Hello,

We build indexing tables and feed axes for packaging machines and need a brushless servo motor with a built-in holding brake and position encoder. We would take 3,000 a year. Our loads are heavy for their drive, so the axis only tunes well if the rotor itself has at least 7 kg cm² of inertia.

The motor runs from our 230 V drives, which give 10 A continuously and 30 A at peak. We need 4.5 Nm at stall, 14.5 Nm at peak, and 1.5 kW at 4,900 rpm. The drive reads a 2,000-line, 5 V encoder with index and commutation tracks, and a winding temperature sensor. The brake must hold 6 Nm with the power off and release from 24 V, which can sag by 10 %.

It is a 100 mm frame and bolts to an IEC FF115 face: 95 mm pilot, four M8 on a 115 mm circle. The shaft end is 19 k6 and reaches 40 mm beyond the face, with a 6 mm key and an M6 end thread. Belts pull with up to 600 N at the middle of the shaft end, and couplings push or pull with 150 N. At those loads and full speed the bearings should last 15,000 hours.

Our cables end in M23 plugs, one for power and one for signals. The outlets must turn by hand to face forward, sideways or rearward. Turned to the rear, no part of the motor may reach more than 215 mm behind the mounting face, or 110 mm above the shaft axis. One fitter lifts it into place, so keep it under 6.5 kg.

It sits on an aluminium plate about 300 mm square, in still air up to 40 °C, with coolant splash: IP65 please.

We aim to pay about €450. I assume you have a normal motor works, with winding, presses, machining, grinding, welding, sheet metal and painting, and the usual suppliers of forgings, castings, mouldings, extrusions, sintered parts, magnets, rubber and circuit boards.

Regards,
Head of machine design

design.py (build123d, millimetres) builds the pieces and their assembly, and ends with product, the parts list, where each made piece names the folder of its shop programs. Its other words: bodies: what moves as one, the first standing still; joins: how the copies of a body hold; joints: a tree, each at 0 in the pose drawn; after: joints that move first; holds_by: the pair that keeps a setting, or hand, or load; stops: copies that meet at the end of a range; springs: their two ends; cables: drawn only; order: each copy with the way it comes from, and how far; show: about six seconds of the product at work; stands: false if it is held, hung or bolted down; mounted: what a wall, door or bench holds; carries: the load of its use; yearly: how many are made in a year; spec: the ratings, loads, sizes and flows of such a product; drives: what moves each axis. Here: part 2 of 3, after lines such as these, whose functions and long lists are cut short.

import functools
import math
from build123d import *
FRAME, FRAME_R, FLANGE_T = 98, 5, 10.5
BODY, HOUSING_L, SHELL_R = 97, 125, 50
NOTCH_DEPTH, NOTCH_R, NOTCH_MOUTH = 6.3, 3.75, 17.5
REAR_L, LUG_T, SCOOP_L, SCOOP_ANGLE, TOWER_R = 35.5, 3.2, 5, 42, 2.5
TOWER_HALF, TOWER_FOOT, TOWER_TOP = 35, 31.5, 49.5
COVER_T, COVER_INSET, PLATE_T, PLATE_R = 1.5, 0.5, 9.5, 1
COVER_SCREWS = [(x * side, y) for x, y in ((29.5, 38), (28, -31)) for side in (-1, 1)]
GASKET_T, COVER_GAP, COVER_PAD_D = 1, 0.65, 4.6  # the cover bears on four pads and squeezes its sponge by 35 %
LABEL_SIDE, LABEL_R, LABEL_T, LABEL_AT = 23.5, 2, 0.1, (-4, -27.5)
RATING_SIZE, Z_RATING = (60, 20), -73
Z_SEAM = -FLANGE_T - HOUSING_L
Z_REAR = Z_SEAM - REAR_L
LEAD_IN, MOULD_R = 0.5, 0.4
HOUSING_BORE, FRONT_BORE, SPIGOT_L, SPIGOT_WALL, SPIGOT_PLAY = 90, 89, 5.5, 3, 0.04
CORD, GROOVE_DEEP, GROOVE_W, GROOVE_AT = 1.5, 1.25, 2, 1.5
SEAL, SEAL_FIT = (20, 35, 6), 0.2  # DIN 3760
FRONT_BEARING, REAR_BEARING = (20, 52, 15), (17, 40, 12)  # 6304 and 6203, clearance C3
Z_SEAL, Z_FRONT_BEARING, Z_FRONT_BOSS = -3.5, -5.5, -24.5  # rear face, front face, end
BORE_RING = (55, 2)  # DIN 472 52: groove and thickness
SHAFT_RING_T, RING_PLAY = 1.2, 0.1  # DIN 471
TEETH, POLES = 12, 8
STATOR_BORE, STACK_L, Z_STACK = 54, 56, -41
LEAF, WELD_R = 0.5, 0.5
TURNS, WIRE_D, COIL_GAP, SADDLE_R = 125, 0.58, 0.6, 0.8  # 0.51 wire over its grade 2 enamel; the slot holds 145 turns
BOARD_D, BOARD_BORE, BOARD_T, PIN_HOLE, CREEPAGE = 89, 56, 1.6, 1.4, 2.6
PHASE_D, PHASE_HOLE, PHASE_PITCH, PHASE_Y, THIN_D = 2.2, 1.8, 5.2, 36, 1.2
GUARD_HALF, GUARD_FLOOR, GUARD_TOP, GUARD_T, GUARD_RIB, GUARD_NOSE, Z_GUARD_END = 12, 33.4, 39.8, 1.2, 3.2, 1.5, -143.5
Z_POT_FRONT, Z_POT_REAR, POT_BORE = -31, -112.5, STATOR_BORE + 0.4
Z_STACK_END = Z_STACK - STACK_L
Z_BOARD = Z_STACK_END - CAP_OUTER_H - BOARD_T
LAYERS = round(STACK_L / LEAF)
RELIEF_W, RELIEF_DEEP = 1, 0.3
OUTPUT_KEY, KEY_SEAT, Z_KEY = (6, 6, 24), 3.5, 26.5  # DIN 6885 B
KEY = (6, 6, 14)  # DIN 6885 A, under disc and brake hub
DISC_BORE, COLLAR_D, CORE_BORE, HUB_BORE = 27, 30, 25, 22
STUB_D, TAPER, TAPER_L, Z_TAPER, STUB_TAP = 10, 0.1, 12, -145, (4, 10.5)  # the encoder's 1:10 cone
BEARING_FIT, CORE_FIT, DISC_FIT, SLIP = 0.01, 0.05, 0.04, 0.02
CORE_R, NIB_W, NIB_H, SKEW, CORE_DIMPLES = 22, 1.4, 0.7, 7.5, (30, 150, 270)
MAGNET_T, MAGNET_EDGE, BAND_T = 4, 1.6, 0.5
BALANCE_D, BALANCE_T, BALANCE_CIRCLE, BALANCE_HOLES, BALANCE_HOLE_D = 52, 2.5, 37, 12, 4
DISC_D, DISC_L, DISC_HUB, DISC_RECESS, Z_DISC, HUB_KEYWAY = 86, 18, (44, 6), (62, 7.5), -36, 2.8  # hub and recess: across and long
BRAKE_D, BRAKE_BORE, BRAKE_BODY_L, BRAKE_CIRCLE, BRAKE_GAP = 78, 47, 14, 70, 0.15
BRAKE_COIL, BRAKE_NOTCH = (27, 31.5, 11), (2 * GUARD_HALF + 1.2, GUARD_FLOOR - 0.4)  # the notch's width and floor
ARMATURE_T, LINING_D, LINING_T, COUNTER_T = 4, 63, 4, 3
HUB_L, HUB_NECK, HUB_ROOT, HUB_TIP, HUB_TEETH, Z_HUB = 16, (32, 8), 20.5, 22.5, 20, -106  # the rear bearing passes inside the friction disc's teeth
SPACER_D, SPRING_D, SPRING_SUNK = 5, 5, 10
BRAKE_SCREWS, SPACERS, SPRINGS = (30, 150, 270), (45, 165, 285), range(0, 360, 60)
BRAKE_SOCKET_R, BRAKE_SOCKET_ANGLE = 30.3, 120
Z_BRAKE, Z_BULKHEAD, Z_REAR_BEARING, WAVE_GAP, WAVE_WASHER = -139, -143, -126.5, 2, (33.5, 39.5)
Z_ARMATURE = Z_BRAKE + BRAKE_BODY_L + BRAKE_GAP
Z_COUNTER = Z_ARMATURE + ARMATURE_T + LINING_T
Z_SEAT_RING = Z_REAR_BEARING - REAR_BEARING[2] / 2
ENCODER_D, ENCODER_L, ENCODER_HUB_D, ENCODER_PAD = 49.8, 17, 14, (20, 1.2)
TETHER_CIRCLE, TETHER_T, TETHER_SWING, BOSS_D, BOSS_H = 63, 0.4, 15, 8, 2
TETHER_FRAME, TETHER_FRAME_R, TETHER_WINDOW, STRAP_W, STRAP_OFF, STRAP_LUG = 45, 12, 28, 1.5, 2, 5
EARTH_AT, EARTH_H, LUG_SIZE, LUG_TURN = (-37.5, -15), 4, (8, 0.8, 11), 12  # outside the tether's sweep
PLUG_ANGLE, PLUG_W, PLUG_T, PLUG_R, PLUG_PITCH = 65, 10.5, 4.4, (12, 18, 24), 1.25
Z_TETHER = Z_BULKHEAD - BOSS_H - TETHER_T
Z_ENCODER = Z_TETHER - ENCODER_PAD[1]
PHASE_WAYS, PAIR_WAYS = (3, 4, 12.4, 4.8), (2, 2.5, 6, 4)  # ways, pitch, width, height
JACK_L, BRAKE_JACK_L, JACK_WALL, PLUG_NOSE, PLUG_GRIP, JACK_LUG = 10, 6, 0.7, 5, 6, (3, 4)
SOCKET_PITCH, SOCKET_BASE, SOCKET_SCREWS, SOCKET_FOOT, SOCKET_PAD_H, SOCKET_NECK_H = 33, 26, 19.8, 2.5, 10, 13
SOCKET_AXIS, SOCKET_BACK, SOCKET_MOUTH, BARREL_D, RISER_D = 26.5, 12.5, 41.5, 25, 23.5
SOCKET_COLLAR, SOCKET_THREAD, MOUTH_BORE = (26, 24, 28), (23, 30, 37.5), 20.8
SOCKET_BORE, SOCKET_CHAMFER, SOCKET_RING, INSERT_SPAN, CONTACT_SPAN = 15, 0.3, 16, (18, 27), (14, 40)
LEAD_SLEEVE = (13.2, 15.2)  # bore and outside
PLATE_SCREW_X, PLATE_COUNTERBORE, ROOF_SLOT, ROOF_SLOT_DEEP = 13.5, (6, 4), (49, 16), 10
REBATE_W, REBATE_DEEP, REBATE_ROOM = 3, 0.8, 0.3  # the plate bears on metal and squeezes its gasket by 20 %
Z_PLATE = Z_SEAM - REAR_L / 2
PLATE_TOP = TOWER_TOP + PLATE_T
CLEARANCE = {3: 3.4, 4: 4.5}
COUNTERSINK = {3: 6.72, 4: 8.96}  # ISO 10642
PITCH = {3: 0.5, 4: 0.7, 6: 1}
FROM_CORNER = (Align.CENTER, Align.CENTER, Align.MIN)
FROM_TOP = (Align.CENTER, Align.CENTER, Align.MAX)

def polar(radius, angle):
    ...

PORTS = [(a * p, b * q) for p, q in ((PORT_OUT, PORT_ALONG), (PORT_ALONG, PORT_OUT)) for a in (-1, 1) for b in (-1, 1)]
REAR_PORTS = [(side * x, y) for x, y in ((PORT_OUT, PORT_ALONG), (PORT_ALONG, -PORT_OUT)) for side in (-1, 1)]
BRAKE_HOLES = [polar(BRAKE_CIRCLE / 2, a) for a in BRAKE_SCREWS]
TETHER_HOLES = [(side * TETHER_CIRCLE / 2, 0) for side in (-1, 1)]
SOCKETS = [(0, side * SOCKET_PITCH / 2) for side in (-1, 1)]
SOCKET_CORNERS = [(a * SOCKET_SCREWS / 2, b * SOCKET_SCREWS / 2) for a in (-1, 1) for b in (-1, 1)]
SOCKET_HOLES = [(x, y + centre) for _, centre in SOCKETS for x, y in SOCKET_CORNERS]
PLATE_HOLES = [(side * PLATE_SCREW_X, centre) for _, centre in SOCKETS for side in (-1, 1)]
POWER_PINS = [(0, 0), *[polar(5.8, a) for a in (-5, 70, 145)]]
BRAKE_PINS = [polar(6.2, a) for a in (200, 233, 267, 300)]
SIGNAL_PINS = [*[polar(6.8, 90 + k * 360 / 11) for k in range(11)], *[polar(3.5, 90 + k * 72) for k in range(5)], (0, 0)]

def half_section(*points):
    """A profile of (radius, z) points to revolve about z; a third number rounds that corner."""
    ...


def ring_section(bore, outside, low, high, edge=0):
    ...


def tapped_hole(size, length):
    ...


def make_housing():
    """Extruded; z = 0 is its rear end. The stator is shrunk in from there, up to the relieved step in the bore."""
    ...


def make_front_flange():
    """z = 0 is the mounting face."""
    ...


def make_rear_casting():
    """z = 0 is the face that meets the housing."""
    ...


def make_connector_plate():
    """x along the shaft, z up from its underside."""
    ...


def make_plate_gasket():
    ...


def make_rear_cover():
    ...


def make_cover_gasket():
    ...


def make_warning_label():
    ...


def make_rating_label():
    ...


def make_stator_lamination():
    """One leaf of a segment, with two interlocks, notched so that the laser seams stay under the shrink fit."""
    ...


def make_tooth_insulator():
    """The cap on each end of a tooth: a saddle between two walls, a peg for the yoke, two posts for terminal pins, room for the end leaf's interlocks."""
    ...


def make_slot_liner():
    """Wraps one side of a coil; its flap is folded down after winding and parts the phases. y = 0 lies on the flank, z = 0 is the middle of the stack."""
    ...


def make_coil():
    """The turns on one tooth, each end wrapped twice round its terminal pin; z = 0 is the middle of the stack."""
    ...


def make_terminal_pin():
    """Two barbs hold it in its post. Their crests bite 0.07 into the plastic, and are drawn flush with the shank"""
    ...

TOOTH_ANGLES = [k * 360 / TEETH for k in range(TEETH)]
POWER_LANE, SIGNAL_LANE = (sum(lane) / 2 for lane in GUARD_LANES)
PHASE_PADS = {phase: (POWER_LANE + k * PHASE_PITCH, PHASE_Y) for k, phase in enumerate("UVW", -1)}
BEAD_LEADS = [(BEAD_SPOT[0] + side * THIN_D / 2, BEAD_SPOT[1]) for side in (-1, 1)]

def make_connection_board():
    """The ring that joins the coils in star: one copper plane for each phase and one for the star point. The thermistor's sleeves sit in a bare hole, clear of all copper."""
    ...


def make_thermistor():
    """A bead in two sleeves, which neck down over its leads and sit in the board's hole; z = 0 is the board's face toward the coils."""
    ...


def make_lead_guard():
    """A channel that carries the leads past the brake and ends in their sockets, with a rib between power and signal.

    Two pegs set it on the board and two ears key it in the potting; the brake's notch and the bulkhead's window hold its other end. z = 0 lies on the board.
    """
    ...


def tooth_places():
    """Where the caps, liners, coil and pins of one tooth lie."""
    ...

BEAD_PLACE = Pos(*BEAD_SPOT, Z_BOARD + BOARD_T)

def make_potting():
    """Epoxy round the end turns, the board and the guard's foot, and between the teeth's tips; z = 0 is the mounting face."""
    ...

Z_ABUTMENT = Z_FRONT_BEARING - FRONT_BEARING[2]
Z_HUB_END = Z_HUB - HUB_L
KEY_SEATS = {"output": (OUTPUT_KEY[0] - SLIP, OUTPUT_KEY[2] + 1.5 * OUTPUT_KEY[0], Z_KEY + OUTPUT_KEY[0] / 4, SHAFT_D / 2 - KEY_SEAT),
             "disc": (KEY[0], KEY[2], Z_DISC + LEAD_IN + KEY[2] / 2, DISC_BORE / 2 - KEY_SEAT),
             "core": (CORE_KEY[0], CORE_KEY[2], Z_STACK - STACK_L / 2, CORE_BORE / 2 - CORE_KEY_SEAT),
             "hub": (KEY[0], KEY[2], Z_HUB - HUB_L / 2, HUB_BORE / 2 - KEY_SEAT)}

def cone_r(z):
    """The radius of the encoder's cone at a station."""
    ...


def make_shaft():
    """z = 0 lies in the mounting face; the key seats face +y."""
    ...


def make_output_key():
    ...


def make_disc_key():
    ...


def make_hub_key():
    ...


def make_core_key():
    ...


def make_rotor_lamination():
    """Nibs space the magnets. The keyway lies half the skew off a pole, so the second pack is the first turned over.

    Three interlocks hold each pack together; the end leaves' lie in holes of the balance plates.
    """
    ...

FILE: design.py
def make_magnet():
    """An arc with thin edges, for a sinusoidal field; north and south face outward in turn."""
    edge = 180 / POLES - math.degrees((NIB_W / 2 + 0.1) / CORE_R)
    with BuildPart() as magnet:
        with BuildSketch():
            with BuildLine():
                ThreePointArc(polar(CORE_R, -edge), (CORE_R, 0), polar(CORE_R, edge))
                ThreePointArc(polar(CORE_R + MAGNET_EDGE, -edge), (CORE_R + MAGNET_T, 0), polar(CORE_R + MAGNET_EDGE, edge))
                for side in (-1, 1):
                    Line(polar(CORE_R, side * edge), polar(CORE_R + MAGNET_EDGE, side * edge))
            make_face()
        extrude(amount=STACK_L / 2)
    return magnet.part


def make_magnet_band():
    with BuildPart() as band:
        revolve(ring_section(2 * (CORE_R + MAGNET_T), 2 * (CORE_R + MAGNET_T + BAND_T), 0, STACK_L), Axis.Z)
    return band.part


def make_balance_plate():
    """Closes the core; its holes take balancing putty."""
    with BuildPart() as plate:
        with BuildSketch():
            Circle(BALANCE_D / 2)
            Circle(CORE_BORE / 2, mode=Mode.SUBTRACT)
            with PolarLocations(BALANCE_CIRCLE / 2, BALANCE_HOLES):
                Circle(BALANCE_HOLE_D / 2, mode=Mode.SUBTRACT)
        extrude(amount=BALANCE_T)
    return plate.part


def make_inertia_disc():
    """4.3 kg cm2, ahead of the stator, where no lead passes, and dished over the bearing's boss. It is shrunk on so that reversals don't hammer its key; the keyway faces +x."""
    bore, hub, rim, recess, c = DISC_BORE / 2, DISC_HUB[0] / 2, DISC_D / 2, DISC_RECESS[0] / 2, LEAD_IN
    back, floor = DISC_HUB[1], DISC_L - DISC_RECESS[1]
    with BuildPart() as disc:
        revolve(half_section((bore + c, 0), (hub - c, 0), (hub, c), (hub, back, MOULD_R), (rim - c, back), (rim, back + c), (rim, DISC_L - c), (rim - c, DISC_L), (recess + c, DISC_L),
                             (recess, DISC_L - c), (recess, floor, MOULD_R), (bore + c, floor), (bore, floor - c), (bore, c)), Axis.Z)
        Box(bore + HUB_KEYWAY, KEY[0], DISC_L, align=(Align.MIN, Align.CENTER, Align.MIN), mode=Mode.SUBTRACT)
    return disc.part


# ---------------------------------------------------------------- bearings, rings and seals

def bearing_ring(size, outer):
    """The outer ring is drawn with its seals and its balls, which run in the inner ring's groove."""
    bore, outside, width = size
    split, land = bore + 0.32 * (outside - bore), outside - 0.28 * (outside - bore)
    pitch, ball = (bore + outside) / 4, 0.29 * (outside - bore) / 2
    with BuildPart() as ring:
        if outer:
            revolve(ring_section(land, outside, 0, width, 0.3), Axis.Z)
            revolve(ring_section(split + 0.1, land + 1, 0.4, width - 0.4), Axis.Z)
        else:
            revolve(ring_section(bore, split, 0, width, 0.3), Axis.Z)
        with Locations((0, 0, width / 2)):
            Torus(pitch, ball if outer else ball + 0.05, mode=Mode.ADD if outer else Mode.SUBTRACT)
    return ring.part


def make_front_bearing_inner():
    return bearing_ring(FRONT_BEARING, False)


def make_front_bearing_outer():
    return bearing_ring(FRONT_BEARING, True)


def make_rear_bearing_inner():
    return bearing_ring(REAR_BEARING, False)


def make_rear_bearing_outer():
    return bearing_ring(REAR_BEARING, True)


def shaft_ring(shaft):
    """DIN 471: widest opposite its gap, with an eye in each lug."""
    groove = (shaft - 1) / 2
    with BuildPart() as ring:
        with BuildSketch():
            with Locations((0, -0.6)):
                Circle(groove + 2.1)
            with Locations(*[(side * 2.6, groove + 1.7) for side in (-1, 1)]):
                Circle(2)
                Circle(1, mode=Mode.SUBTRACT)
            Circle(groove, mode=Mode.SUBTRACT)
            Rectangle(1.6, shaft, align=(Align.CENTER, Align.MIN), mode=Mode.SUBTRACT)
        extrude(amount=SHAFT_RING_T)
    return ring.part


def make_front_shaft_ring():
    return shaft_ring(FRONT_BEARING[0])


def make_hub_ring():
    return shaft_ring(HUB_BORE)


def make_bore_ring():
    """DIN 472."""
    groove = BORE_RING[0] / 2
    with BuildPart() as ring:
        with BuildSketch():
            Circle(groove)
            with Locations((0, 1)):
                Circle(groove - 3.4, mode=Mode.SUBTRACT)
            with Locations(*[(side * 7, groove - 4.6) for side in (-1, 1)]):
                Circle(2.8)
                Circle(1.25, mode=Mode.SUBTRACT)
            Rectangle(9, groove, align=(Align.CENTER, Align.MIN), mode=Mode.SUBTRACT)
        extrude(amount=BORE_RING[1])
    return ring.part


def make_wave_washer():
    """Three waves, 3.3 high when free; drawn only a little higher than its gap"""
    thick = 0.5
    rise = WAVE_GAP + 0.2 - thick
    rims = [Edge.make_spline([Vector(*polar(d / 2, a), rise * (1 + math.cos(math.radians(3 * a))) / 2 - 0.1) for a in range(0, 360, 15)], periodic=True) for d in WAVE_WASHER]
    with BuildPart() as washer:
        add(Solid.extrude(Face.make_surface_from_curves(*rims), (0, 0, thick)))
    return washer.part


def make_shaft_seal():
    bore, outside, width = SEAL[0] / 2, (SEAL[1] + SEAL_FIT) / 2, SEAL[2]
    with BuildPart() as seal:
        revolve(half_section((outside - 1.5, 0), (outside - 0.4, 0), (outside, 0.8), (outside, width), (bore + 0.6, width), (bore + 1.2, width - 2), (bore - 0.15, 1.6), (bore + 0.8, 0.6),
                             (bore + 2.8, 0.6), (bore + 2.8, width - 1.5), (outside - 1.5, width - 1.5)), Axis.Z)
    return seal.part


def o_ring(bore):
    with BuildPart() as ring:
        Torus((bore + CORD) / 2, CORD / 2)
    return ring.part


FRONT_RING_BORE, REAR_RING_BORE = FRONT_BORE - 2 * GROOVE_DEEP, HOUSING_BORE - 2 * GROOVE_DEEP


def make_front_o_ring():
    return o_ring(FRONT_RING_BORE)


def make_rear_o_ring():
    return o_ring(REAR_RING_BORE)


SEAT_RING_BORE = REAR_BEARING[1] + 2 * (GROOVE_DEEP - CORD)


def make_seat_o_ring():
    """Lets the rear bearing float, and keeps its outer ring from creeping round in the aluminium."""
    return o_ring(SEAT_RING_BORE)


def make_connector_o_ring():
    return o_ring(SOCKET_RING)


# ---------------------------------------------------------------- brake: each piece stands on z = 0, its rear face

def on_brake_circle(angles, z=0):
    return [Pos(*polar(BRAKE_CIRCLE / 2, a), z) for a in angles]


BRAKE_TAP = 10
BRAKE_JACK = Rot(0, 0, BRAKE_SOCKET_ANGLE - 90) * Pos(0, BRAKE_SOCKET_R, Z_BRAKE - BRAKE_JACK_L)
BRAKE_LEADS = [(BRAKE_JACK * Pos(side * PAIR_WAYS[1] / 2, 0)).position for side in (-1, 1)]


def lead_notch():
    """Where the stator's leads pass the brake."""
    with BuildSketch() as notch:
        with Locations((0, BRAKE_NOTCH[1])):
            RectangleRounded(BRAKE_NOTCH[0], BRAKE_D / 2, 1, align=(Align.CENTER, Align.MIN))
    return notch.sketch


def make_brake_body():
    """The magnet pot: centred on the bearing boss, with a groove for the coil and pockets for the springs."""
    with BuildPart() as pot:
        revolve(ring_section(BRAKE_BORE, BRAKE_D, 0, BRAKE_BODY_L, 0.3), Axis.Z)
        extrude(lead_notch(), BRAKE_BODY_L, mode=Mode.SUBTRACT)
        revolve(ring_section(2 * BRAKE_COIL[0], 2 * BRAKE_COIL[1], BRAKE_BODY_L - BRAKE_COIL[2], BRAKE_BODY_L), Axis.Z, mode=Mode.SUBTRACT)
        with Locations(*on_brake_circle(SPRINGS, BRAKE_BODY_L)):
            Hole(SPRING_D / 2 + 0.15, SPRING_SUNK)
        with Locations(*on_brake_circle(SPACERS, BRAKE_BODY_L)):
            add(tapped_hole(3, BRAKE_TAP), mode=Mode.SUBTRACT)
        with Locations(*[place * Rot(180, 0, 0) for place in on_brake_circle(BRAKE_SCREWS)]):
            add(tapped_hole(4, BRAKE_TAP), mode=Mode.SUBTRACT)
        with Locations(*[(lead.X, lead.Y) for lead in BRAKE_LEADS]):
            Cylinder(THIN_D / 2 + 0.2, BRAKE_BODY_L, align=FROM_CORNER, mode=Mode.SUBTRACT)
    return pot.part


def make_brake_coil():
    """500 turns of 0.265 wire, class H, 29 ohm"""
    with BuildPart() as coil:
        revolve(ring_section(2 * BRAKE_COIL[0], 2 * BRAKE_COIL[1], 0, BRAKE_COIL[2] - 0.5), Axis.Z)
    return coil.part


def make_brake_spring():
    with BuildPart() as spring:
        revolve(ring_section(SPRING_D - 2, SPRING_D, 0, SPRING_SUNK + BRAKE_GAP), Axis.Z)
    return spring.part


def make_brake_spacer():
    with BuildPart() as spacer:
        revolve(ring_section(CLEARANCE[3], SPACER_D, 0, BRAKE_GAP + ARMATURE_T + LINING_T), Axis.Z)
    return spacer.part


def make_armature():
    """Slides on the three spacers, which take its torque."""
    with BuildPart() as armature:
        revolve(ring_section(BRAKE_BORE, BRAKE_D, 0, ARMATURE_T, 0.3), Axis.Z)
        extrude(lead_notch(), ARMATURE_T, mode=Mode.SUBTRACT)
        with Locations(*on_brake_circle(SPACERS)):
            Hole(SPACER_D / 2 + 0.05)
    return armature.part


def make_counterplate():
    with BuildPart() as plate:
        revolve(ring_section(BRAKE_BORE, BRAKE_D, 0, COUNTER_T), Axis.Z)
        extrude(lead_notch(), COUNTER_T, mode=Mode.SUBTRACT)
        chamfer(plate.faces().sort_by(Axis.Z)[-1].edges(), LEAD_IN)
        with Locations(*on_brake_circle(SPACERS, COUNTER_T)):
            CounterSinkHole(CLEARANCE[3] / 2, COUNTERSINK[3] / 2, counter_sink_angle=90)
    return plate.part


def hub_teeth(play):
    with BuildSketch() as teeth:
        Circle(HUB_ROOT + play)
        with PolarLocations((HUB_ROOT + HUB_TIP) / 2 - 0.25, HUB_TEETH):
            Trapezoid(4 + 2 * play, HUB_TIP - HUB_ROOT + 0.5 + 2 * play, 70, rotation=-90)
    return teeth.sketch


def make_friction_disc():
    with BuildPart() as disc:
        Cylinder(LINING_D / 2, LINING_T, align=FROM_CORNER)
        extrude(hub_teeth(0.04), LINING_T, mode=Mode.SUBTRACT)
    return disc.part


def make_brake_hub():
    """Its teeth are chamfered toward the rear, where they find the friction disc's."""
    toothed, bore, neck = HUB_L - HUB_NECK[1], HUB_BORE / 2, HUB_NECK[0] / 2
    with BuildPart() as hub:
        extrude(hub_teeth(0), HUB_L)
        revolve(half_section((bore, 0), (HUB_ROOT - LEAD_IN, 0), (HUB_TIP + LEAD_IN, 2 * LEAD_IN), (HUB_TIP + LEAD_IN, toothed), (neck, toothed), (neck, HUB_L), (bore + LEAD_IN, HUB_L),
                             (bore, HUB_L - LEAD_IN)), Axis.Z, mode=Mode.INTERSECT)
        Box(KEY[0], bore + HUB_KEYWAY, HUB_L, align=(Align.CENTER, Align.MIN, Align.MIN), mode=Mode.SUBTRACT)
    return hub.part


# ---------------------------------------------------------------- plugs and their sockets: z = 0 is where they meet, and the plug comes from -z

def plug_nose(ways, wider=0):
    """One corner is cut off, so that the plug goes in one way only. Contacts and latch are not drawn"""
    x, y = ways[2] / 2 - JACK_WALL + wider, ways[3] / 2 - JACK_WALL + wider
    with BuildSketch() as nose:
        Polygon((-x, -y), (x, -y), (x, y - 1), (x - 1, y), (-x, y), align=None)
    return nose.sketch


def jack(ways, length, lug=False):
    """A lug under it stands in the guard's floor and takes the push of plugging."""
    with BuildPart() as socket:
        with BuildSketch():
            RectangleRounded(*ways[2:], 1)
        extrude(amount=length)
        extrude(plug_nose(ways), PLUG_NOSE, mode=Mode.SUBTRACT)
        if lug:
            with Locations((0, -ways[3] / 2, length / 2)):
                Box(JACK_LUG[0] - 0.1, GUARD_T, JACK_LUG[1] - 0.1, align=(Align.CENTER, Align.MAX, Align.CENTER))
    return socket.part


def lead_plug(ways):
    with BuildPart() as plug:
        with BuildSketch():
            RectangleRounded(*ways[2:], 1)
        extrude(amount=-PLUG_GRIP)
        extrude(plug_nose(ways, SLIP), PLUG_NOSE - LEAD_IN)
        chamfer(plug.edges().group_by(Axis.Z)[-1], RELIEF_DEEP)
    return plug.part


def make_phase_socket():
    return jack(PHASE_WAYS, JACK_L, lug=True)


def make_thermistor_socket():
    return jack(PAIR_WAYS, JACK_L, lug=True)


def make_brake_socket():
    return jack(PAIR_WAYS, BRAKE_JACK_L)


def make_phase_plug():
    return lead_plug(PHASE_WAYS)


def make_thermistor_plug():
    return lead_plug(PAIR_WAYS)


def make_brake_plug():
    return lead_plug(PAIR_WAYS)


PHASE_JACK, THERMISTOR_JACK = (Pos(x, GUARD_FLOOR + GUARD_T + ways[3] / 2, Z_GUARD_END) for x, ways in ((POWER_LANE, PHASE_WAYS), (SIGNAL_LANE, PAIR_WAYS)))


# ---------------------------------------------------------------- encoder: z = 0 is its front face

ENCODER_FLOOR, ENCODER_DISC, ENCODER_BOARD, ENCODER_WALL = 5, 7.5, 10.5, 1.2  # depths below z = 0, and the cover's wall
CONE_DEEP, ENCODER_SEAT, ENCODER_SEAT_D = 11, 13.4, 8  # the hub's cone, and where its screw bears


def make_encoder_base():
    """The pad on its face carries the tether and leaves the straps free."""
    rim, bore, pad = ENCODER_D / 2 - ENCODER_WALL, ENCODER_HUB_D / 2 + 0.03, ENCODER_PAD[0] / 2
    with BuildPart() as base:
        revolve(half_section((bore, ENCODER_PAD[1]), (pad, ENCODER_PAD[1]), (pad, 0), (ENCODER_D / 2, 0), (ENCODER_D / 2, -2), (rim, -2), (rim, -ENCODER_BOARD), (rim - 2, -ENCODER_BOARD), (rim - 2, -2),
                             (ENCODER_HUB_D / 2 + 4, -2), (ENCODER_HUB_D / 2 + 4, -ENCODER_FLOOR), (bore, -ENCODER_FLOOR)), Axis.Z)
    return base.part


def make_encoder_cover():
    rim, bore = ENCODER_D / 2, ENCODER_HUB_D / 2 + 1
    with BuildPart() as cover:
        revolve(half_section((rim, -2), (rim, -ENCODER_L, 1), (bore, -ENCODER_L), (bore, ENCODER_WALL - ENCODER_L), (rim - ENCODER_WALL, ENCODER_WALL - ENCODER_L), (rim - ENCODER_WALL, -2)), Axis.Z)
        with Locations(Rot(0, 0, PLUG_ANGLE) * Pos(PLUG_R[0], 0, -ENCODER_L)):
            Box(PLUG_R[1] - PLUG_R[0] + 3, PLUG_W + 2, PLUG_T + 1, align=(Align.MIN, Align.CENTER, Align.MAX))
        with Locations(Rot(0, 0, PLUG_ANGLE) * Pos(PLUG_R[1] - 3, 0, -ENCODER_L)):
            Box(PLUG_R[2], PLUG_W, PLUG_T, align=(Align.MIN, Align.CENTER, Align.MAX), mode=Mode.SUBTRACT)
        with Locations(Rot(0, 0, PLUG_ANGLE) * Pos(PLUG_R[1] - 3, 0, -ENCODER_L - PLUG_T)):
            Box(PLUG_R[2], 3, 1, align=(Align.MIN, Align.CENTER, Align.MAX), mode=Mode.SUBTRACT)
    return cover.part


def make_encoder_plug():
    """Two rows of seven, with a rib that keys it in the header; x runs outward."""
    with BuildPart() as plug:
        with Locations((PLUG_R[1] - 3, 0, SLIP - ENCODER_L)):
            Box(PLUG_R[2] - PLUG_R[1] + 3, PLUG_W + 2 * SLIP, PLUG_T + 2 * SLIP, align=(Align.MIN, Align.CENTER, Align.MAX))
        with Locations((PLUG_R[1] - 3, 0, -ENCODER_L - PLUG_T)):
            Box(PLUG_R[2] - PLUG_R[1], 2.8, 0.8, align=(Align.MIN, Align.CENTER, Align.MAX))
    return plug.part


def make_encoder_board():
    """With its reading head toward the disc and its line drivers on the back."""
    with BuildPart() as board:
        revolve(ring_section(ENCODER_HUB_D + 3, ENCODER_D - 2 * ENCODER_WALL - 0.4, -ENCODER_BOARD - BOARD_T, -ENCODER_BOARD), Axis.Z)
        with Locations((0, -16, -ENCODER_BOARD)):
            Box(8, 6, 1.2, align=FROM_CORNER)
        with Locations((0, 0, -ENCODER_BOARD - BOARD_T)), PolarLocations(16, 3, start_angle=PLUG_ANGLE + 60):
            Box(5, 10, 1.6, align=FROM_TOP)
    return board.part


def make_encoder_hub():
    """One screw along the axis draws it onto the shaft's cone, at any angle."""
    r, hole, seat = ENCODER_HUB_D / 2, CLEARANCE[STUB_TAP[0]] / 2, ENCODER_SEAT_D / 2
    mouth = cone_r(Z_ENCODER - LEAD_IN)
    with BuildPart() as hub:
        revolve(half_section((mouth + LEAD_IN, 0), (r, 0), (r, -ENCODER_FLOOR - 0.1), (11, -ENCODER_FLOOR - 0.1), (11, -ENCODER_DISC), (r, -ENCODER_DISC), (r, -ENCODER_L), (seat, -ENCODER_L),
                             (seat, -ENCODER_SEAT), (hole, -ENCODER_SEAT), (hole, -CONE_DEEP), (cone_r(Z_ENCODER - CONE_DEEP), -CONE_DEEP), (mouth, -LEAD_IN)), Axis.Z)
    return hub.part


def make_encoder_disc():
    with BuildPart() as disc:
        revolve(ring_section(ENCODER_HUB_D, 40, -ENCODER_DISC - 1, -ENCODER_DISC), Axis.Z)
    return disc.part


def make_encoder_tether():
    """Two pairs of straps at right angles, with a frame between them: stiff in turning, about 70 N/mm across the shaft and 1 N/mm along it.

    The slots in its feet let the encoder be aligned with the winding.
    """
    pad, inner, outer = ENCODER_PAD[0] / 2, TETHER_WINDOW / 2 - STRAP_OFF, TETHER_FRAME / 2 + STRAP_OFF
    foot, low = polar(TETHER_CIRCLE / 2, TETHER_SWING)[1] + TETHER_WASHER[1] / 2, (Align.MIN, Align.MIN)
    arcs = [Edge.make_circle(TETHER_CIRCLE / 2, start_angle=a - TETHER_SWING, end_angle=a + TETHER_SWING) for a in (0, 180)]
    with BuildSketch() as straps:
        with Locations((-pad, 0)):
            Rectangle(STRAP_LUG, inner, align=low)
        with Locations((-pad, inner - STRAP_W / 2)):
            Rectangle(pad + TETHER_WINDOW / 2, STRAP_W, align=low)
        with Locations((TETHER_WINDOW / 2, pad)):
            Rectangle(outer + STRAP_W / 2 - TETHER_WINDOW / 2, STRAP_LUG, align=low)
        with Locations((outer - STRAP_W / 2, -foot)):
            Rectangle(STRAP_W, foot + pad, align=low)
            Rectangle(polar(TETHER_CIRCLE / 2, TETHER_SWING)[0] - outer + STRAP_W / 2, STRAP_LUG, align=low)
    with BuildPart() as tether:
        with BuildSketch():
            RectangleRounded(TETHER_FRAME, TETHER_FRAME, TETHER_FRAME_R)
            Rectangle(TETHER_WINDOW, TETHER_WINDOW, mode=Mode.SUBTRACT)
            Circle(pad + 0.2)
            with PolarLocations(0, 2):
                add(straps.sketch)
            for arc in arcs:
                SlotArc(arc, TETHER_WASHER[1])
            for arc in arcs:
                SlotArc(arc, TETHER_WASHER[0], mode=Mode.SUBTRACT)
            Circle(ENCODER_HUB_D / 2 + LEAD_IN, mode=Mode.SUBTRACT)
        extrude(amount=TETHER_T)
    return tether.part


def make_earth_lug():
    ring, thick, length = LUG_SIZE
    with BuildPart() as lug:
        with BuildSketch():
            Circle(ring / 2)
            Rectangle(3, length - 1, align=(Align.CENTER, Align.MIN))
            Circle(4.3 / 2, mode=Mode.SUBTRACT)
        extrude(amount=-thick)
        with Locations(Pos(0, length, -1.8) * Rot(90, 0, 0)):
            Cylinder(1.75, length - ring / 2 - 1.5, align=FROM_CORNER)
    return lug.part


# ---------------------------------------------------------------- connectors: z up from the plate, x toward the mouth

BARREL = Plane((0, 0, SOCKET_AXIS), (0, 1, 0), (1, 0, 0))
SLEEVE = (18, 19, 4, 12)  # bore, outside, from, to


def connector_base():
    with BuildPart() as base:
        with BuildSketch():
            RectangleRounded(SOCKET_BASE, SOCKET_BASE, 2.8)
        extrude(amount=SOCKET_PAD_H)
        chamfer(base.edges().group_by(Axis.Z)[-1], 0.5)
        Cylinder(RISER_D / 2, SOCKET_NECK_H - 0.1, align=FROM_CORNER)
        with BuildSketch(Plane.XY.offset(SOCKET_FOOT)):
            with Locations(*[(1.3 * x, 1.3 * y) for x, y in SOCKET_CORNERS]):
                RectangleRounded(0.3 * SOCKET_SCREWS + 6, 0.3 * SOCKET_SCREWS + 6, 3)
        extrude(amount=SOCKET_NECK_H, mode=Mode.SUBTRACT)
        revolve(half_section((0, 0), (SOCKET_BORE / 2, 0), (SOCKET_BORE / 2, SLEEVE[2] - 1.2), (SLEEVE[1] / 2, SLEEVE[2] - 1.2), (SLEEVE[1] / 2, SOCKET_NECK_H), (0, SOCKET_NECK_H)), Axis.Z, mode=Mode.SUBTRACT)
        revolve(ring_section(SOCKET_RING, SOCKET_RING + 2 * GROOVE_W, 0, GROOVE_DEEP), Axis.Z, mode=Mode.SUBTRACT)
        with Locations(*SOCKET_CORNERS):
            Hole(1.6)
    return base.part


def connector_sleeve():
    with BuildPart() as sleeve:
        revolve(ring_section(*SLEEVE), Axis.Z)
    return sleeve.part


@functools.cache
def connector_elbow():
    """The swivelling shell, with the seam of its lid, spanner flats, collar and M23 x 1 thread; the thread is drawn as shallow rings"""
    r, (collar_d, collar_from, collar_to), (thread_d, thread_from, thread_to) = BARREL_D / 2, SOCKET_COLLAR, SOCKET_THREAD
    crests = [p for k in range(int(thread_to - thread_from)) for p in ((thread_d / 2 - 0.1, thread_from + k + 0.5), (thread_d / 2, thread_from + k + 1))]
    with BuildPart() as seam:
        with BuildSketch(Plane.XZ):
            path = [(-SOCKET_BACK - 1, SOCKET_AXIS + 7), (-5, SOCKET_AXIS + 7), (4, SOCKET_AXIS - 2.5), (16, SOCKET_AXIS - r - 1)]
            Polygon(*path, *[(x + 0.3, z + 0.35) for x, z in reversed(path)], align=None)
        extrude(amount=r + 1, both=True)
        with Locations(BARREL.location):
            Cylinder(r - 0.4, 4 * SOCKET_BACK, mode=Mode.SUBTRACT)
    with BuildPart() as barrel:
        revolve(half_section((0, -SOCKET_BACK), (r, -SOCKET_BACK, 0.6), (r, collar_from - 0.6), (collar_d / 2, collar_from), (collar_d / 2, collar_to), (thread_d / 2 - 0.5, collar_to),
                             (thread_d / 2 - 0.5, thread_from), (thread_d / 2, thread_from), *crests, (thread_d / 2 - 0.4, thread_to), (thread_d / 2 - 0.4, SOCKET_MOUTH - 0.3),
                             (thread_d / 2 - 0.7, SOCKET_MOUTH), (0, SOCKET_MOUTH)), Axis.Z)
    with BuildPart() as elbow:
        add(BARREL.location * barrel.part)
        add(seam.part, mode=Mode.SUBTRACT)
        with Locations(*[(12.3, side * (r + 0.5), SOCKET_AXIS) for side in (-1, 1)]):
            Box(6.5, 2.1, BARREL_D, mode=Mode.SUBTRACT)
        with Locations((3, 0, SOCKET_AXIS + r + 0.7)):
            Box(18, BARREL_D, 2, mode=Mode.SUBTRACT)
        with BuildSketch():
            Polygon((-SOCKET_BACK - 1, 6), (-3.5, r + 0.7), (-SOCKET_BACK - 1, r + 0.7), align=None)
            mirror(about=Plane.XZ)
        extrude(amount=2 * SOCKET_AXIS, dir=(0, 0, 1), mode=Mode.SUBTRACT)
        revolve(half_section((0, SLEEVE[2] - 1), (SLEEVE[1] / 2 - 0.1, SLEEVE[2] - 1), (SLEEVE[1] / 2 - 0.1, SLEEVE[2]), (SLEEVE[0] / 2, SLEEVE[2]), (SLEEVE[0] / 2, SOCKET_NECK_H),
                             (RISER_D / 2, SOCKET_NECK_H), (RISER_D / 2, SOCKET_AXIS), (0, SOCKET_AXIS)), Axis.Z)
        revolve(half_section((0, 0), (SOCKET_BORE / 2, 0), (SOCKET_BORE / 2, SOCKET_NECK_H), (SOCKET_BORE / 2 + 1.5, SOCKET_NECK_H + 1.5), (SOCKET_BORE / 2 + 1.5, SOCKET_AXIS), (0, SOCKET_AXIS)),
                Axis.Z, mode=Mode.SUBTRACT)
        with Locations(BARREL.location * Pos(0, 0, -5)):
            Cylinder(MOUTH_BORE / 2, SOCKET_MOUTH + 5, align=FROM_CORNER, mode=Mode.SUBTRACT)
    return elbow.part


EARTH_STRAP, STRAP_ANGLE = (2, 0.4, 22, 4), 107.5  # width, thickness, station, length of its foot


def make_earth_strap():
    """Part of the power connector: it bonds the earth contact to the swivelling shell."""
    width, thick, station, foot = EARTH_STRAP
    with BuildPart() as strap:
        revolve(half_section((1, station), (MOUTH_BORE / 2, station), (MOUTH_BORE / 2, station + foot), (MOUTH_BORE / 2 - thick, station + foot), (MOUTH_BORE / 2 - thick, station + thick),
                             (1, station + thick)), Axis.Z)
        with BuildSketch():
            Circle(width)
            Rectangle(MOUTH_BORE, width, rotation=STRAP_ANGLE, align=(Align.MIN, Align.CENTER))
        extrude(amount=SOCKET_MOUTH, mode=Mode.INTERSECT)
    return strap.part


def contact_carrier(pins):
    """The insert, with a shroud that lines the mouth and a rib that keys the plug; z runs toward the mouth."""
    with BuildPart() as carrier:
        revolve(half_section((0, INSERT_SPAN[0]), (MOUTH_BORE / 2, INSERT_SPAN[0]), (MOUTH_BORE / 2, SOCKET_MOUTH - 0.5), (MOUTH_BORE / 2 - 0.7, SOCKET_MOUTH - 0.5),
                             (MOUTH_BORE / 2 - 0.7, INSERT_SPAN[1]), (0, INSERT_SPAN[1])), Axis.Z)
        with Locations((0, MOUTH_BORE / 2 - 1, INSERT_SPAN[1])):
            Box(1.6, 1.2, SOCKET_MOUTH - INSERT_SPAN[1] - 3, align=FROM_CORNER)
        for places, d in pins:
            with Locations(*places):
                Cylinder(d / 2, SOCKET_MOUTH, align=FROM_CORNER, mode=Mode.SUBTRACT)
    return carrier.part


def contact(d, tip):
    with BuildPart() as pin:
        revolve(half_section((0, CONTACT_SPAN[0]), (0.75 * d, CONTACT_SPAN[0]), (0.75 * d, INSERT_SPAN[0]), (d / 2, INSERT_SPAN[0]), (d / 2, tip, 0.4 * d), (0, tip)), Axis.Z)
    return pin.part


def make_lead_sleeve():
    """Lines the plate's bore, where the leads twist with the elbow."""
    with BuildPart() as sleeve:
        revolve(ring_section(*LEAD_SLEEVE, -PLATE_T, 0), Axis.Z)
    return sleeve.part


def make_power_base():
    return connector_base()

def make_signal_base():
    return connector_base()


def make_power_sleeve():
    return connector_sleeve()


def make_signal_sleeve():
    return connector_sleeve()


def make_power_elbow():
    return connector_elbow()


def make_signal_elbow():
    return connector_elbow()


def make_power_insert():
    with BuildPart() as insert:
        add(contact_carrier([(POWER_PINS, 2), (BRAKE_PINS, 1)]))
        add(make_earth_strap(), mode=Mode.SUBTRACT)
    return insert.part


def make_signal_insert():
    return contact_carrier([(SIGNAL_PINS, 1)])


def make_power_contact():
    return contact(2, CONTACT_SPAN[1])


def make_brake_contact():
    return contact(1, CONTACT_SPAN[1] - 6)


def make_signal_contact():
    return contact(1, CONTACT_SPAN[1] - 4)


def collar_ring():
    """The O-ring behind the thread, which keeps the plug's nut from shaking loose."""
    return o_ring(SOCKET_THREAD[0] - 1)


def make_power_collar_ring():
    return collar_ring()


def make_signal_collar_ring():
    return collar_ring()


# ---------------------------------------------------------------- screws

def shank(d, length, top=0):
    return [(0, -length), (0.39 * d, -length), (d / 2, 0.12 * d - length), (d / 2, top)]


def hex_socket(across, top, deep):
    with BuildSketch(Plane.XY.offset(top - deep)) as socket:
        RegularPolygon(across / 2, 6, major_radius=False)
    return socket.sketch


def cap_screw(d, length):
    """ISO 4762."""
    head, across = {3: (5.5, 2.5), 4: (7, 3)}[d]
    with BuildPart() as screw:
        revolve(half_section(*shank(d, length), (head / 2, 0), (head / 2, 0.9 * d), (0.45 * head, d), (0, d)), Axis.Z)
        extrude(hex_socket(across, d, 0.55 * d), d, mode=Mode.SUBTRACT)
    return screw.part


def pan_screw(length):
    """ISO 7045, M3."""
    with BuildPart() as screw:
        revolve(half_section(*shank(3, length), (2.8, 0), (2.8, 2.4, 1.3), (0, 2.4)), Axis.Z)
        with BuildSketch(Plane.XY.offset(1)):
            Rectangle(3, 0.7)
            Rectangle(0.7, 3)
        extrude(amount=2, mode=Mode.SUBTRACT)
    return screw.part


def countersunk_screw(d, length):
    """ISO 10642."""
    head = COUNTERSINK[d] / 2
    with BuildPart() as screw:
        revolve(half_section(*shank(d, length, d / 2 - head), (head, 0), (0, 0)), Axis.Z)
        extrude(hex_socket({3: 2, 4: 2.5}[d], 0, 0.4 * d), d, mode=Mode.SUBTRACT)
    return screw.part


def make_flange_screw():
    return cap_screw(4, 16)


def make_rear_screw():
    return cap_screw(4, 14)


def make_brake_screw():
    return countersunk_screw(4, 12)


def make_encoder_screw():
    return cap_screw(4, 12)


def make_earth_screw():
    return cap_screw(4, 8)


def make_plate_screw():
    return cap_screw(3, 10)


def make_connector_screw():
    return cap_screw(3, 8)


def make_cover_screw():
    return cap_screw(3, 8)


def make_tether_screw():
    return pan_screw(6)


def make_counterplate_screw():
    return countersunk_screw(3, 20)


TETHER_WASHER, EARTH_WASHER = (3.2, 7, 0.5), (4.3, 9, 0.5)  # ISO 7089 and DIN 137


def washer(bore, outside, thick):
    with BuildPart() as ring:
        revolve(ring_section(bore, outside, 0, thick), Axis.Z)
    return ring.part


def make_tether_washer():
    return washer(*TETHER_WASHER)


def make_earth_washer():
    return washer(*EARTH_WASHER)


# ---------------------------------------------------------------- assembly

AXIS_HEIGHT = FRAME / 2
MOTOR = Plane((0, 0, AXIS_HEIGHT), (0, 1, 0), (1, 0, 0)).location
OVER = Rot(180, 0, 0)
DECK = Pos(Z_PLATE, 0, AXIS_HEIGHT + PLATE_TOP)
POWER, SIGNAL = (DECK * Pos(x, y) for x, y in SOCKETS)
Z_COVER = Z_REAR - COVER_GAP - COVER_T
Z_EARTH = Z_BULKHEAD - EARTH_H


def at(z, x=0, y=0):
    return MOTOR * Pos(x, y, z)


def key_place(seat):
    return at(KEY_SEATS[seat][2], 0, KEY_SEATS[seat][3])


def on_teeth(what):
    return [MOTOR * Rot(0, 0, angle) * place for angle in TOOTH_ANGLES for place in tooth_places()[what]]


if __name__ == "__main__":
    stator_leaf, rotor_leaf, magnet, pin = make_stator_lamination(), make_rotor_lamination(), make_magnet(), make_terminal_pin()
    flange_screw, connector_screw, signal_contact = make_flange_screw(), make_connector_screw(), make_signal_contact()
    rotor_places = [at(Z_STACK - (k + 1) * LEAF) if k < LAYERS / 2 else at(Z_STACK - k * LEAF) * Rot(0, 180, 0) for k in range(LAYERS)]
    magnet_places = [at(Z_STACK - row * STACK_L / 2) * Rot(0, 0, side * SKEW / 2 + k * 360 / POLES) for row, side in ((1, 1), (2, -1)) for k in range(POLES)]
    assembly = Compound(children=[
        at(Z_SEAM) * make_housing(),  # Housing-1
        at(0) * make_front_flange(),  # Front flange-1
        at(Z_SEAM) * make_rear_casting(),  # Rear casting-1
        DECK * Pos(0, 0, -PLATE_T) * make_connector_plate(),  # Connector plate-1
        DECK * Pos(0, 0, -PLATE_T - (REBATE_DEEP + GASKET_T) / 2) * make_plate_gasket(),  # Plate gasket-1
        at(Z_COVER) * make_rear_cover(),  # Rear cover-1
        at(Z_REAR - (COVER_GAP + GASKET_T) / 2) * make_cover_gasket(),  # Cover gasket-1
        at(LABEL_AT[1], -BODY / 2, LABEL_AT[0]) * Rot(0, -90, 0) * make_warning_label(),  # Warning label-1
        at(Z_RATING, BODY / 2) * Rot(0, 90, 0) * make_rating_label(),  # Rating label-1
        *[at(Z_STACK - (k + 1) * LEAF) * Rot(0, 0, angle) * stator_leaf for angle in TOOTH_ANGLES for k in range(LAYERS)],  # Stator lamination
        *[place * make_tooth_insulator() for place in on_teeth("caps")],  # Tooth insulator
        *[place * make_slot_liner() for place in on_teeth("liners")],  # Slot liner
        *[place * make_coil() for place in on_teeth("coils")],  # Coil
        *[place * pin for place in on_teeth("pins")],  # Terminal pin
        at(Z_BOARD) * make_connection_board(),  # Connection board-1
        MOTOR * BEAD_PLACE * make_thermistor(),  # Thermistor-1
        at(Z_BOARD) * make_lead_guard(),  # Lead guard-1
        MOTOR * PHASE_JACK * make_phase_socket(),  # Phase socket-1
        MOTOR * PHASE_JACK * make_phase_plug(),  # Phase plug-1
        MOTOR * THERMISTOR_JACK * make_thermistor_socket(),  # Thermistor socket-1
        MOTOR * THERMISTOR_JACK * make_thermistor_plug(),  # Thermistor plug-1
        at(0) * make_potting(),  # Potting-1
        at(0) * make_shaft(),  # Shaft-1
        at(Z_KEY, 0, KEY_SEATS["output"][3]) * make_output_key(),  # Output key-1
        key_place("core") * make_core_key(),  # Core key-1
        key_place("disc") * make_disc_key(),  # Disc key-1
        key_place("hub") * make_hub_key(),  # Hub key-1
        *[place * rotor_leaf for place in rotor_places],  # Rotor lamination
        *[place * magnet for place in magnet_places],  # Magnet
        at(Z_STACK_END) * make_magnet_band(),  # Magnet band-1
        *[at(z) * make_balance_plate() for z in (Z_STACK, Z_STACK_END - BALANCE_T)],  # Balance plate
        at(Z_DISC) * Rot(0, 0, 90) * make_inertia_disc(),  # Inertia disc-1
        at(Z_ABUTMENT) * make_front_bearing_inner(),  # Front bearing inner-1
        at(Z_ABUTMENT) * make_front_bearing_outer(),  # Front bearing outer-1
        at(Z_REAR_BEARING - REAR_BEARING[2]) * make_rear_bearing_inner(),  # Rear bearing inner-1
        at(Z_REAR_BEARING - REAR_BEARING[2]) * make_rear_bearing_outer(),  # Rear bearing outer-1
        at(Z_FRONT_BEARING) * make_front_shaft_ring(),  # Front shaft ring-1
        at(Z_ABUTMENT - BORE_RING[1]) * make_bore_ring(),  # Bore ring-1
        at(Z_HUB_END - SHAFT_RING_T) * make_hub_ring(),  # Hub ring-1
        at(Z_REAR_BEARING - REAR_BEARING[2] - WAVE_GAP) * make_wave_washer(),  # Wave washer-1
        at(Z_SEAL) * make_shaft_seal(),  # Shaft seal-1
        at(-FLANGE_T - GROOVE_AT - GROOVE_W / 2) * make_front_o_ring(),  # Front O-ring-1
        at(Z_SEAM + GROOVE_AT + GROOVE_W / 2) * make_rear_o_ring(),  # Rear O-ring-1
        at(Z_SEAT_RING) * make_seat_o_ring(),  # Seat O-ring-1
        at(Z_BRAKE) * make_brake_body(),  # Brake body-1
        at(Z_BRAKE + BRAKE_BODY_L - BRAKE_COIL[2]) * make_brake_coil(),  # Brake coil-1
        *[MOTOR * place * make_brake_spring() for place in on_brake_circle(SPRINGS, Z_BRAKE + BRAKE_BODY_L - SPRING_SUNK)],  # Brake spring
        *[MOTOR * place * make_brake_spacer() for place in on_brake_circle(SPACERS, Z_BRAKE + BRAKE_BODY_L)],  # Brake spacer
        at(Z_ARMATURE) * make_armature(),  # Armature-1
        at(Z_ARMATURE + ARMATURE_T) * make_friction_disc(),  # Friction disc-1
        at(Z_COUNTER) * make_counterplate(),  # Counterplate-1
        *[MOTOR * place * make_counterplate_screw() for place in on_brake_circle(SPACERS, Z_COUNTER + COUNTER_T)],  # Counterplate screw
        at(Z_HUB_END) * make_brake_hub(),  # Brake hub-1
        MOTOR * BRAKE_JACK * make_brake_socket(),  # Brake socket-1
        MOTOR * BRAKE_JACK * make_brake_plug(),  # Brake plug-1
        at(Z_TETHER) * make_encoder_tether(),  # Encoder tether-1
        at(Z_ENCODER) * make_encoder_base(),  # Encoder base-1
        at(Z_ENCODER) * make_encoder_board(),  # Encoder board-1
        at(Z_ENCODER) * make_encoder_cover(),  # Encoder cover-1
        at(Z_ENCODER) * make_encoder_hub(),  # Encoder hub-1
        at(Z_ENCODER) * make_encoder_disc(),  # Encoder disc-1
        at(Z_ENCODER) * Rot(0, 0, PLUG_ANGLE) * make_encoder_plug(),  # Encoder plug-1
        at(Z_ENCODER - ENCODER_SEAT) * OVER * make_encoder_screw(),  # Encoder screw-1
        *[at(Z_TETHER, x, y) * OVER * make_tether_washer() for x, y in TETHER_HOLES],  # Tether washer
        *[at(Z_TETHER - TETHER_WASHER[2], x, y) * OVER * make_tether_screw() for x, y in TETHER_HOLES],  # Tether screw
        at(Z_EARTH, *EARTH_AT) * Rot(0, 0, LUG_TURN) * make_earth_lug(),  # Earth lug-1
        at(Z_EARTH - LUG_SIZE[1], *EARTH_AT) * OVER * make_earth_washer(),  # Earth washer-1
        at(Z_EARTH - LUG_SIZE[1] - EARTH_WASHER[2], *EARTH_AT) * OVER * make_earth_screw(),  # Earth screw-1
        POWER * make_power_base(),  # Power base-1
        POWER * make_power_sleeve(),  # Power sleeve-1
        POWER * make_power_elbow(),  # Power elbow-1
        POWER * BARREL.location * make_power_insert(),  # Power insert-1
        POWER * BARREL.location * make_earth_strap(),  # Earth strap-1
        POWER * BARREL.location * Pos(0, 0, SOCKET_COLLAR[2] + CORD / 2) * make_power_collar_ring(),  # Power collar ring-1
        *[POWER * BARREL.location * Pos(x, y) * make_power_contact() for x, y in POWER_PINS],  # Power contact
        *[POWER * BARREL.location * Pos(x, y) * make_brake_contact() for x, y in BRAKE_PINS],  # Brake contact
        SIGNAL * make_signal_base(),  # Signal base-1
        SIGNAL * make_signal_sleeve(),  # Signal sleeve-1
        SIGNAL * make_signal_elbow(),  # Signal elbow-1
        SIGNAL * BARREL.location * make_signal_insert(),  # Signal insert-1
        SIGNAL * BARREL.location * Pos(0, 0, SOCKET_COLLAR[2] + CORD / 2) * make_signal_collar_ring(),  # Signal collar ring-1
        *[SIGNAL * BARREL.location * Pos(x, y) * signal_contact for x, y in SIGNAL_PINS],  # Signal contact
        *[socket * Pos(0, 0, GROOVE_DEEP / 2) * make_connector_o_ring() for socket in (POWER, SIGNAL)],  # Connector O-ring
        *[socket * make_lead_sleeve() for socket in (POWER, SIGNAL)],  # Lead sleeve
        *[at(-NOTCH_DEPTH, x, y) * flange_screw for x, y in PORTS],  # Flange screw
        *[at(Z_SEAM - LUG_T, x, y) * OVER * make_rear_screw() for x, y in REAR_PORTS],  # Rear screw
        *[at(Z_BULKHEAD, x, y) * OVER * make_brake_screw() for x, y in BRAKE_HOLES],  # Brake screw
        *[at(Z_COVER, x, y) * OVER * make_cover_screw() for x, y in COVER_SCREWS],  # Cover screw
        *[DECK * Pos(x, y, -PLATE_COUNTERBORE[1]) * make_plate_screw() for x, y in PLATE_HOLES],  # Plate screw
        *[DECK * Pos(x, y, SOCKET_FOOT) * connector_screw for x, y in SOCKET_HOLES],  # Connector screw
    ])


# ---------------------------------------------------------------- product

def world(x, y, z):
    """A point of the motor's own frame, where it stands."""
    return [z, x, y + AXIS_HEIGHT]


def way(x, y, z):
    return [z, x, y]


def copies(name, count, first=1):
    return [f"{name}-{k}" for k in range(first, first + count)]


FORWARD, BACKWARD, UP = [1, 0, 0], [-1, 0, 0], [0, 0, 1]


def lead(d, finish, side, pin, *route):
    """A wire along a route of (point, direction) in the motor's frame, then up through the plate to a contact of the connector on that side."""
    centre, deck = SOCKETS[side == "signal"][1], AXIS_HEIGHT + PLATE_TOP
    x, y = Z_PLATE - 0.65 * pin[1], centre + 0.75 * pin[0]
    return {"d": d, "finish": finish, "through": [*[["frame", world(*point), way(*heading)] for point, heading in route],
                                                  ["frame", [x, y, AXIS_HEIGHT + TOWER_TOP], UP], ["frame", [x, y, deck + SOCKET_PAD_H], UP],
                                                  [side + " elbow", [Z_PLATE + CONTACT_SPAN[0], centre + pin[0], deck + SOCKET_AXIS + pin[1]], FORWARD]]}


def wire(d, finish, *route):
    return {"d": d, "finish": finish, "through": [["frame", world(*point), way(*heading)] for point, heading in route]}


def contact_at(place, ways, k, z):
    """Where wire k meets a socket or its plug, heading rearward."""
    return tuple((place * Pos((k - (ways[0] - 1) / 2) * ways[1], 0, z)).position), REARWARD


def service_loop(k):
    """From the phase plug toward the cover and back, which leaves room to draw the plug."""
    start, bend = contact_at(PHASE_JACK, PHASE_WAYS, k, -PLUG_GRIP), 3.2 * PHASE_D
    x, y, _ = start[0]
    back, layer = Z_PLATE - bend, (k - 1) * (PHASE_D + 0.3)
    return [start, ((x, y + layer, back), REARWARD), ((x - bend, y + layer, back - bend), (-1, 0, 0)), ((x - 2 * bend, y + layer, back), (0, 0, 1)), ((x - 2 * bend + 1, y + layer + bend, Z_PLATE), (0, 1, 0))]


def from_the_plug(k):
    spot = Vector(PLUG_R[2], (3 - k % 7) * PLUG_PITCH, Z_ENCODER - ENCODER_L - PLUG_T / 2 + (1 if k < 7 else -1)).rotate(Axis.Z, PLUG_ANGLE)
    return tuple(spot), (*polar(1, PLUG_ANGLE), 0)


# Rails, all from the drive in its cabinet, which also holds the fuses, the current limit, the stop circuit, safe torque-off and the brake's suppressor:
#   three phases, 230 V, 7.7 A rms for 4.5 Nm and 27 A for 14.5 Nm, warm: power contacts 2, 3, 4 - leads of 1.5 mm2 - phase plug and socket - board planes U, V, W - twelve coils - star plane
#   protective earth: power contact 1 - strap to the elbow; lead of 1.5 mm2 - lug and screw on the rear casting - bare joint faces - housing, flange, plate, connector bases and cover
#   brake, 24 V, 0.83 A: brake contacts 1 and 2 - brake plug and socket - brake coil; with the power off its springs hold the shaft
#   encoder, 5 V, 175 mA: signal contacts 1 to 14 - plug: supply, return, and pairs for A, B, index and the commutation tracks U, V, W
#   thermistor, 5 V sensing input, under 1 mA: signal contacts 15 and 16 - thermistor plug and socket - PTFE leads with reinforced insulation - bead
# The potting grips the stator's leads. The encoder's are twisted in pairs and both harnesses are laced; they are drawn as single wires
WIRE_COLOURS, PHASE_COLOURS, BRAKE_COLOURS = ["red", "black", "blue", "white", "grey", "brown", "orange"], ["red", "white", "black"], ["blue", "brown"]
REARWARD, Z_EARTH_LEAD = (0, 0, -1), Z_EARTH - 1.8
LUG_END = Vector(EARTH_AT) + Vector(polar(LUG_SIZE[2], 90 + LUG_TURN))
cables = [
    *[wire(PHASE_D, colour + " plastic", ((x, y, Z_BOARD), REARWARD), ((x, y, Z_POT_REAR - 0.5), REARWARD), contact_at(PHASE_JACK, PHASE_WAYS, k, JACK_L))
      for k, ((x, y), colour) in enumerate(zip(PHASE_PADS.values(), PHASE_COLOURS))],
    *[lead(PHASE_D, colour + " plastic", "power", POWER_PINS[3 - k], *service_loop(k)) for k, colour in enumerate(PHASE_COLOURS)],
    lead(PHASE_D, "green plastic", "power", POWER_PINS[0], ((LUG_END.X, LUG_END.Y, Z_EARTH_LEAD), (*polar(1, 90 + LUG_TURN), 0)), ((-39, 11, Z_EARTH_LEAD - 2), (0.35, 1, -0.1)),
         ((-24, 29, Z_PLATE + 1.5), (0.7, 1, 0))),
    *[wire(THIN_D, colour + " plastic", ((spot.X, spot.Y, Z_BRAKE + BRAKE_BODY_L - BRAKE_COIL[2]), REARWARD), ((spot.X, spot.Y, Z_BRAKE), REARWARD)) for spot, colour in zip(BRAKE_LEADS, BRAKE_COLOURS)],
    *[lead(THIN_D, colour + " plastic", "power", BRAKE_PINS[k], contact_at(BRAKE_JACK, PAIR_WAYS, k, -PLUG_GRIP), ((spot.X, spot.Y + 4, Z_PLATE - 2), (0, 1, 0)))
      for k, (spot, colour) in enumerate(zip(BRAKE_LEADS, BRAKE_COLOURS))],
    *[lead(0.9, WIRE_COLOURS[k % 7] + " plastic", "signal", SIGNAL_PINS[k], from_the_plug(k)) for k in range(14)],
    *[wire(THIN_D, "yellow plastic", ((x, y, Z_BOARD), REARWARD), ((x, y, Z_POT_REAR - 0.5), REARWARD), contact_at(THERMISTOR_JACK, PAIR_WAYS, k, JACK_L)) for k, (x, y) in enumerate(BEAD_LEADS)],
    *[lead(THIN_D, "yellow plastic", "signal", pin, contact_at(THERMISTOR_JACK, PAIR_WAYS, k, -PLUG_GRIP), ((SIGNAL_LANE + 3 + 2.5 * k, GUARD_TOP, Z_PLATE - 3), (0.7, 1, 0)))
      for k, pin in enumerate(SIGNAL_PINS[14:16])],
]


def made(name, material, finish, **more):
    return {name: {"folder": name.lower().replace(" ", "_"), "material": material, "finish": finish, **more}}


def unit(name, parts):
    """The parts of one bought unit: material, finish and grams of each."""
    return {part: {"bought": name, "material": material, "finish": finish, "grams": grams} for part, (material, finish, grams) in parts.items()}


def tapped(size, start, end):
    return {"male": False, "d": size, "pitch": PITCH[size], "from": list(start), "to": list(end)}


def connector(side, name, insert, contacts, more=None):
    return unit(name, {f"{side} base": ("zinc", "chrome", 21), f"{side} sleeve": ("acetal (POM)", "black plastic", 0.4), f"{side} elbow": ("zinc", "chrome", 55),
                       f"{side} insert": ("PBT-GF30 V0", insert, 5), f"{side} collar ring": ("rubber FKM", "black rubber", 0.2),
                       **{part: ("brass C360", "gold", grams) for part, grams in contacts.items()}, **(more or {})})


def plug_pair(kind, name, colour, grams):
    return {f"{kind} {half}": {"bought": f"keyed crimp {half}, {name}", "material": "PBT-GF30 V0", "finish": colour + " plastic", "grams": grams} for half in ("socket", "plug")}


pieces = {
    **made("Housing", "aluminium 6063-T6", "#23231a paint"),
    **made("Front flange", "aluminium A380", "cast aluminium"),
    **made("Rear casting", "aluminium A380", "cast aluminium"),
    **made("Connector plate", "aluminium 6061-T6", "#23231a paint"),
    **made("Rear cover", "galvanised steel DX51D", "#23231a paint"),
    **made("Plate gasket", "rubber NBR", "black rubber"),
    **made("Cover gasket", "foam", "black rubber"),  # closed-cell silicone sponge, self-adhesive
    **made("Warning label", "PET", "#f0e040 plastic"),
    **made("Rating label", "PET", "#d8d8d8 plastic"),
    **made("Stator lamination", "electrical steel M400-50A", "steel"),  # fully annealed, and insulated on both sides by a C5 coat
    **made("Tooth insulator", "PA6-GF30 V0", "#e8e0c8 plastic"),
    **made("Slot liner", "card", "#efe8d0 plastic"),  # aramid paper, class H
    **made("Connection board", "FR4", "green plastic"),
    **made("Lead guard", "PA6-GF30 V0", "#e8e0c8 plastic"),
    **made("Shaft", "steel C45", "polished steel"),
    **made("Rotor lamination", "electrical steel M400-50A", "steel"),  # the same strip
    **made("Balance plate", "stainless steel 304", "stainless steel"),
    **made("Inertia disc", "steel C45", "blackened steel"),
    "Coil": {"bought": f"enamelled copper winding wire 0.51 mm grade 2 class H, 19 m, wound as a coil of {TURNS} turns, 230 V 2 A", "material": "copper", "finish": "copper", "grams": 35},
    "Terminal pin": {"bought": "tinned solder terminal pin 1.2 x 7.5, barbed", "material": "brass C260", "finish": "tin"},
    "Thermistor": {"bought": "NTC thermistor bead 10 k, double-sleeved for 4 kV, with PTFE leads, 200 C", "material": "glass", "finish": "blue plastic", "grams": 0.1},
    "Potting": {"bought": "epoxy potting resin, thermally conductive, class H", "material": "epoxy", "finish": "#6a4a28 plastic", "grams": 100},
    "Magnet": {"bought": "neodymium arc magnet N45UH, R22, 4 x 16 x 28", "material": "neodymium", "finish": "nickel", "grams": 11},
    "Magnet band": {"bought": "glass banding tape, resin-impregnated, wound and cured", "material": "glass fibre", "finish": "#d8cc90 plastic", "grams": 8},
    "Output key": {"bought": "parallel key DIN 6885 B 6 x 6 x 24", "material": "steel C45", "finish": "#6b6250 steel"},
    "Disc key": {"bought": "parallel key DIN 6885 A 6 x 6 x 14", "material": "steel C45", "finish": "steel"},
    "Hub key": {"bought": "parallel key DIN 6885 A 6 x 6 x 14", "material": "steel C45", "finish": "steel"},
    "Core key": {"bought": "parallel key DIN 6885 A 4 x 4 x 50", "material": "steel C45", "finish": "steel"},
    **unit("deep-groove ball bearing 6304-2RS C3, 20 x 52 x 15", {"Front bearing inner": ("bearing steel 100Cr6", "steel", 42), "Front bearing outer": ("bearing steel 100Cr6", "steel", 103)}),
    "Rear bearing inner": {"bought": "BEARING 6203"}, "Rear bearing outer": {"bought": "BEARING 6203"},
    "Front shaft ring": {"bought": "retaining ring (circlip) DIN 471 20 x 1.2", "material": "spring steel", "finish": "blackened steel", "flexible": True},
    "Hub ring": {"bought": "retaining ring (circlip) DIN 471 22 x 1.2", "material": "spring steel", "finish": "blackened steel", "flexible": True},
    "Bore ring": {"bought": "retaining ring (circlip) DIN 472 52 x 2", "material": "spring steel", "finish": "blackened steel", "flexible": True},
    "Wave washer": {"bought": "wave spring washer 33.5 x 39.5 x 0.5 for a 6203 bearing, free height 3.3, 80 N at 2", "material": "spring steel", "finish": "blackened steel", "flexible": True},
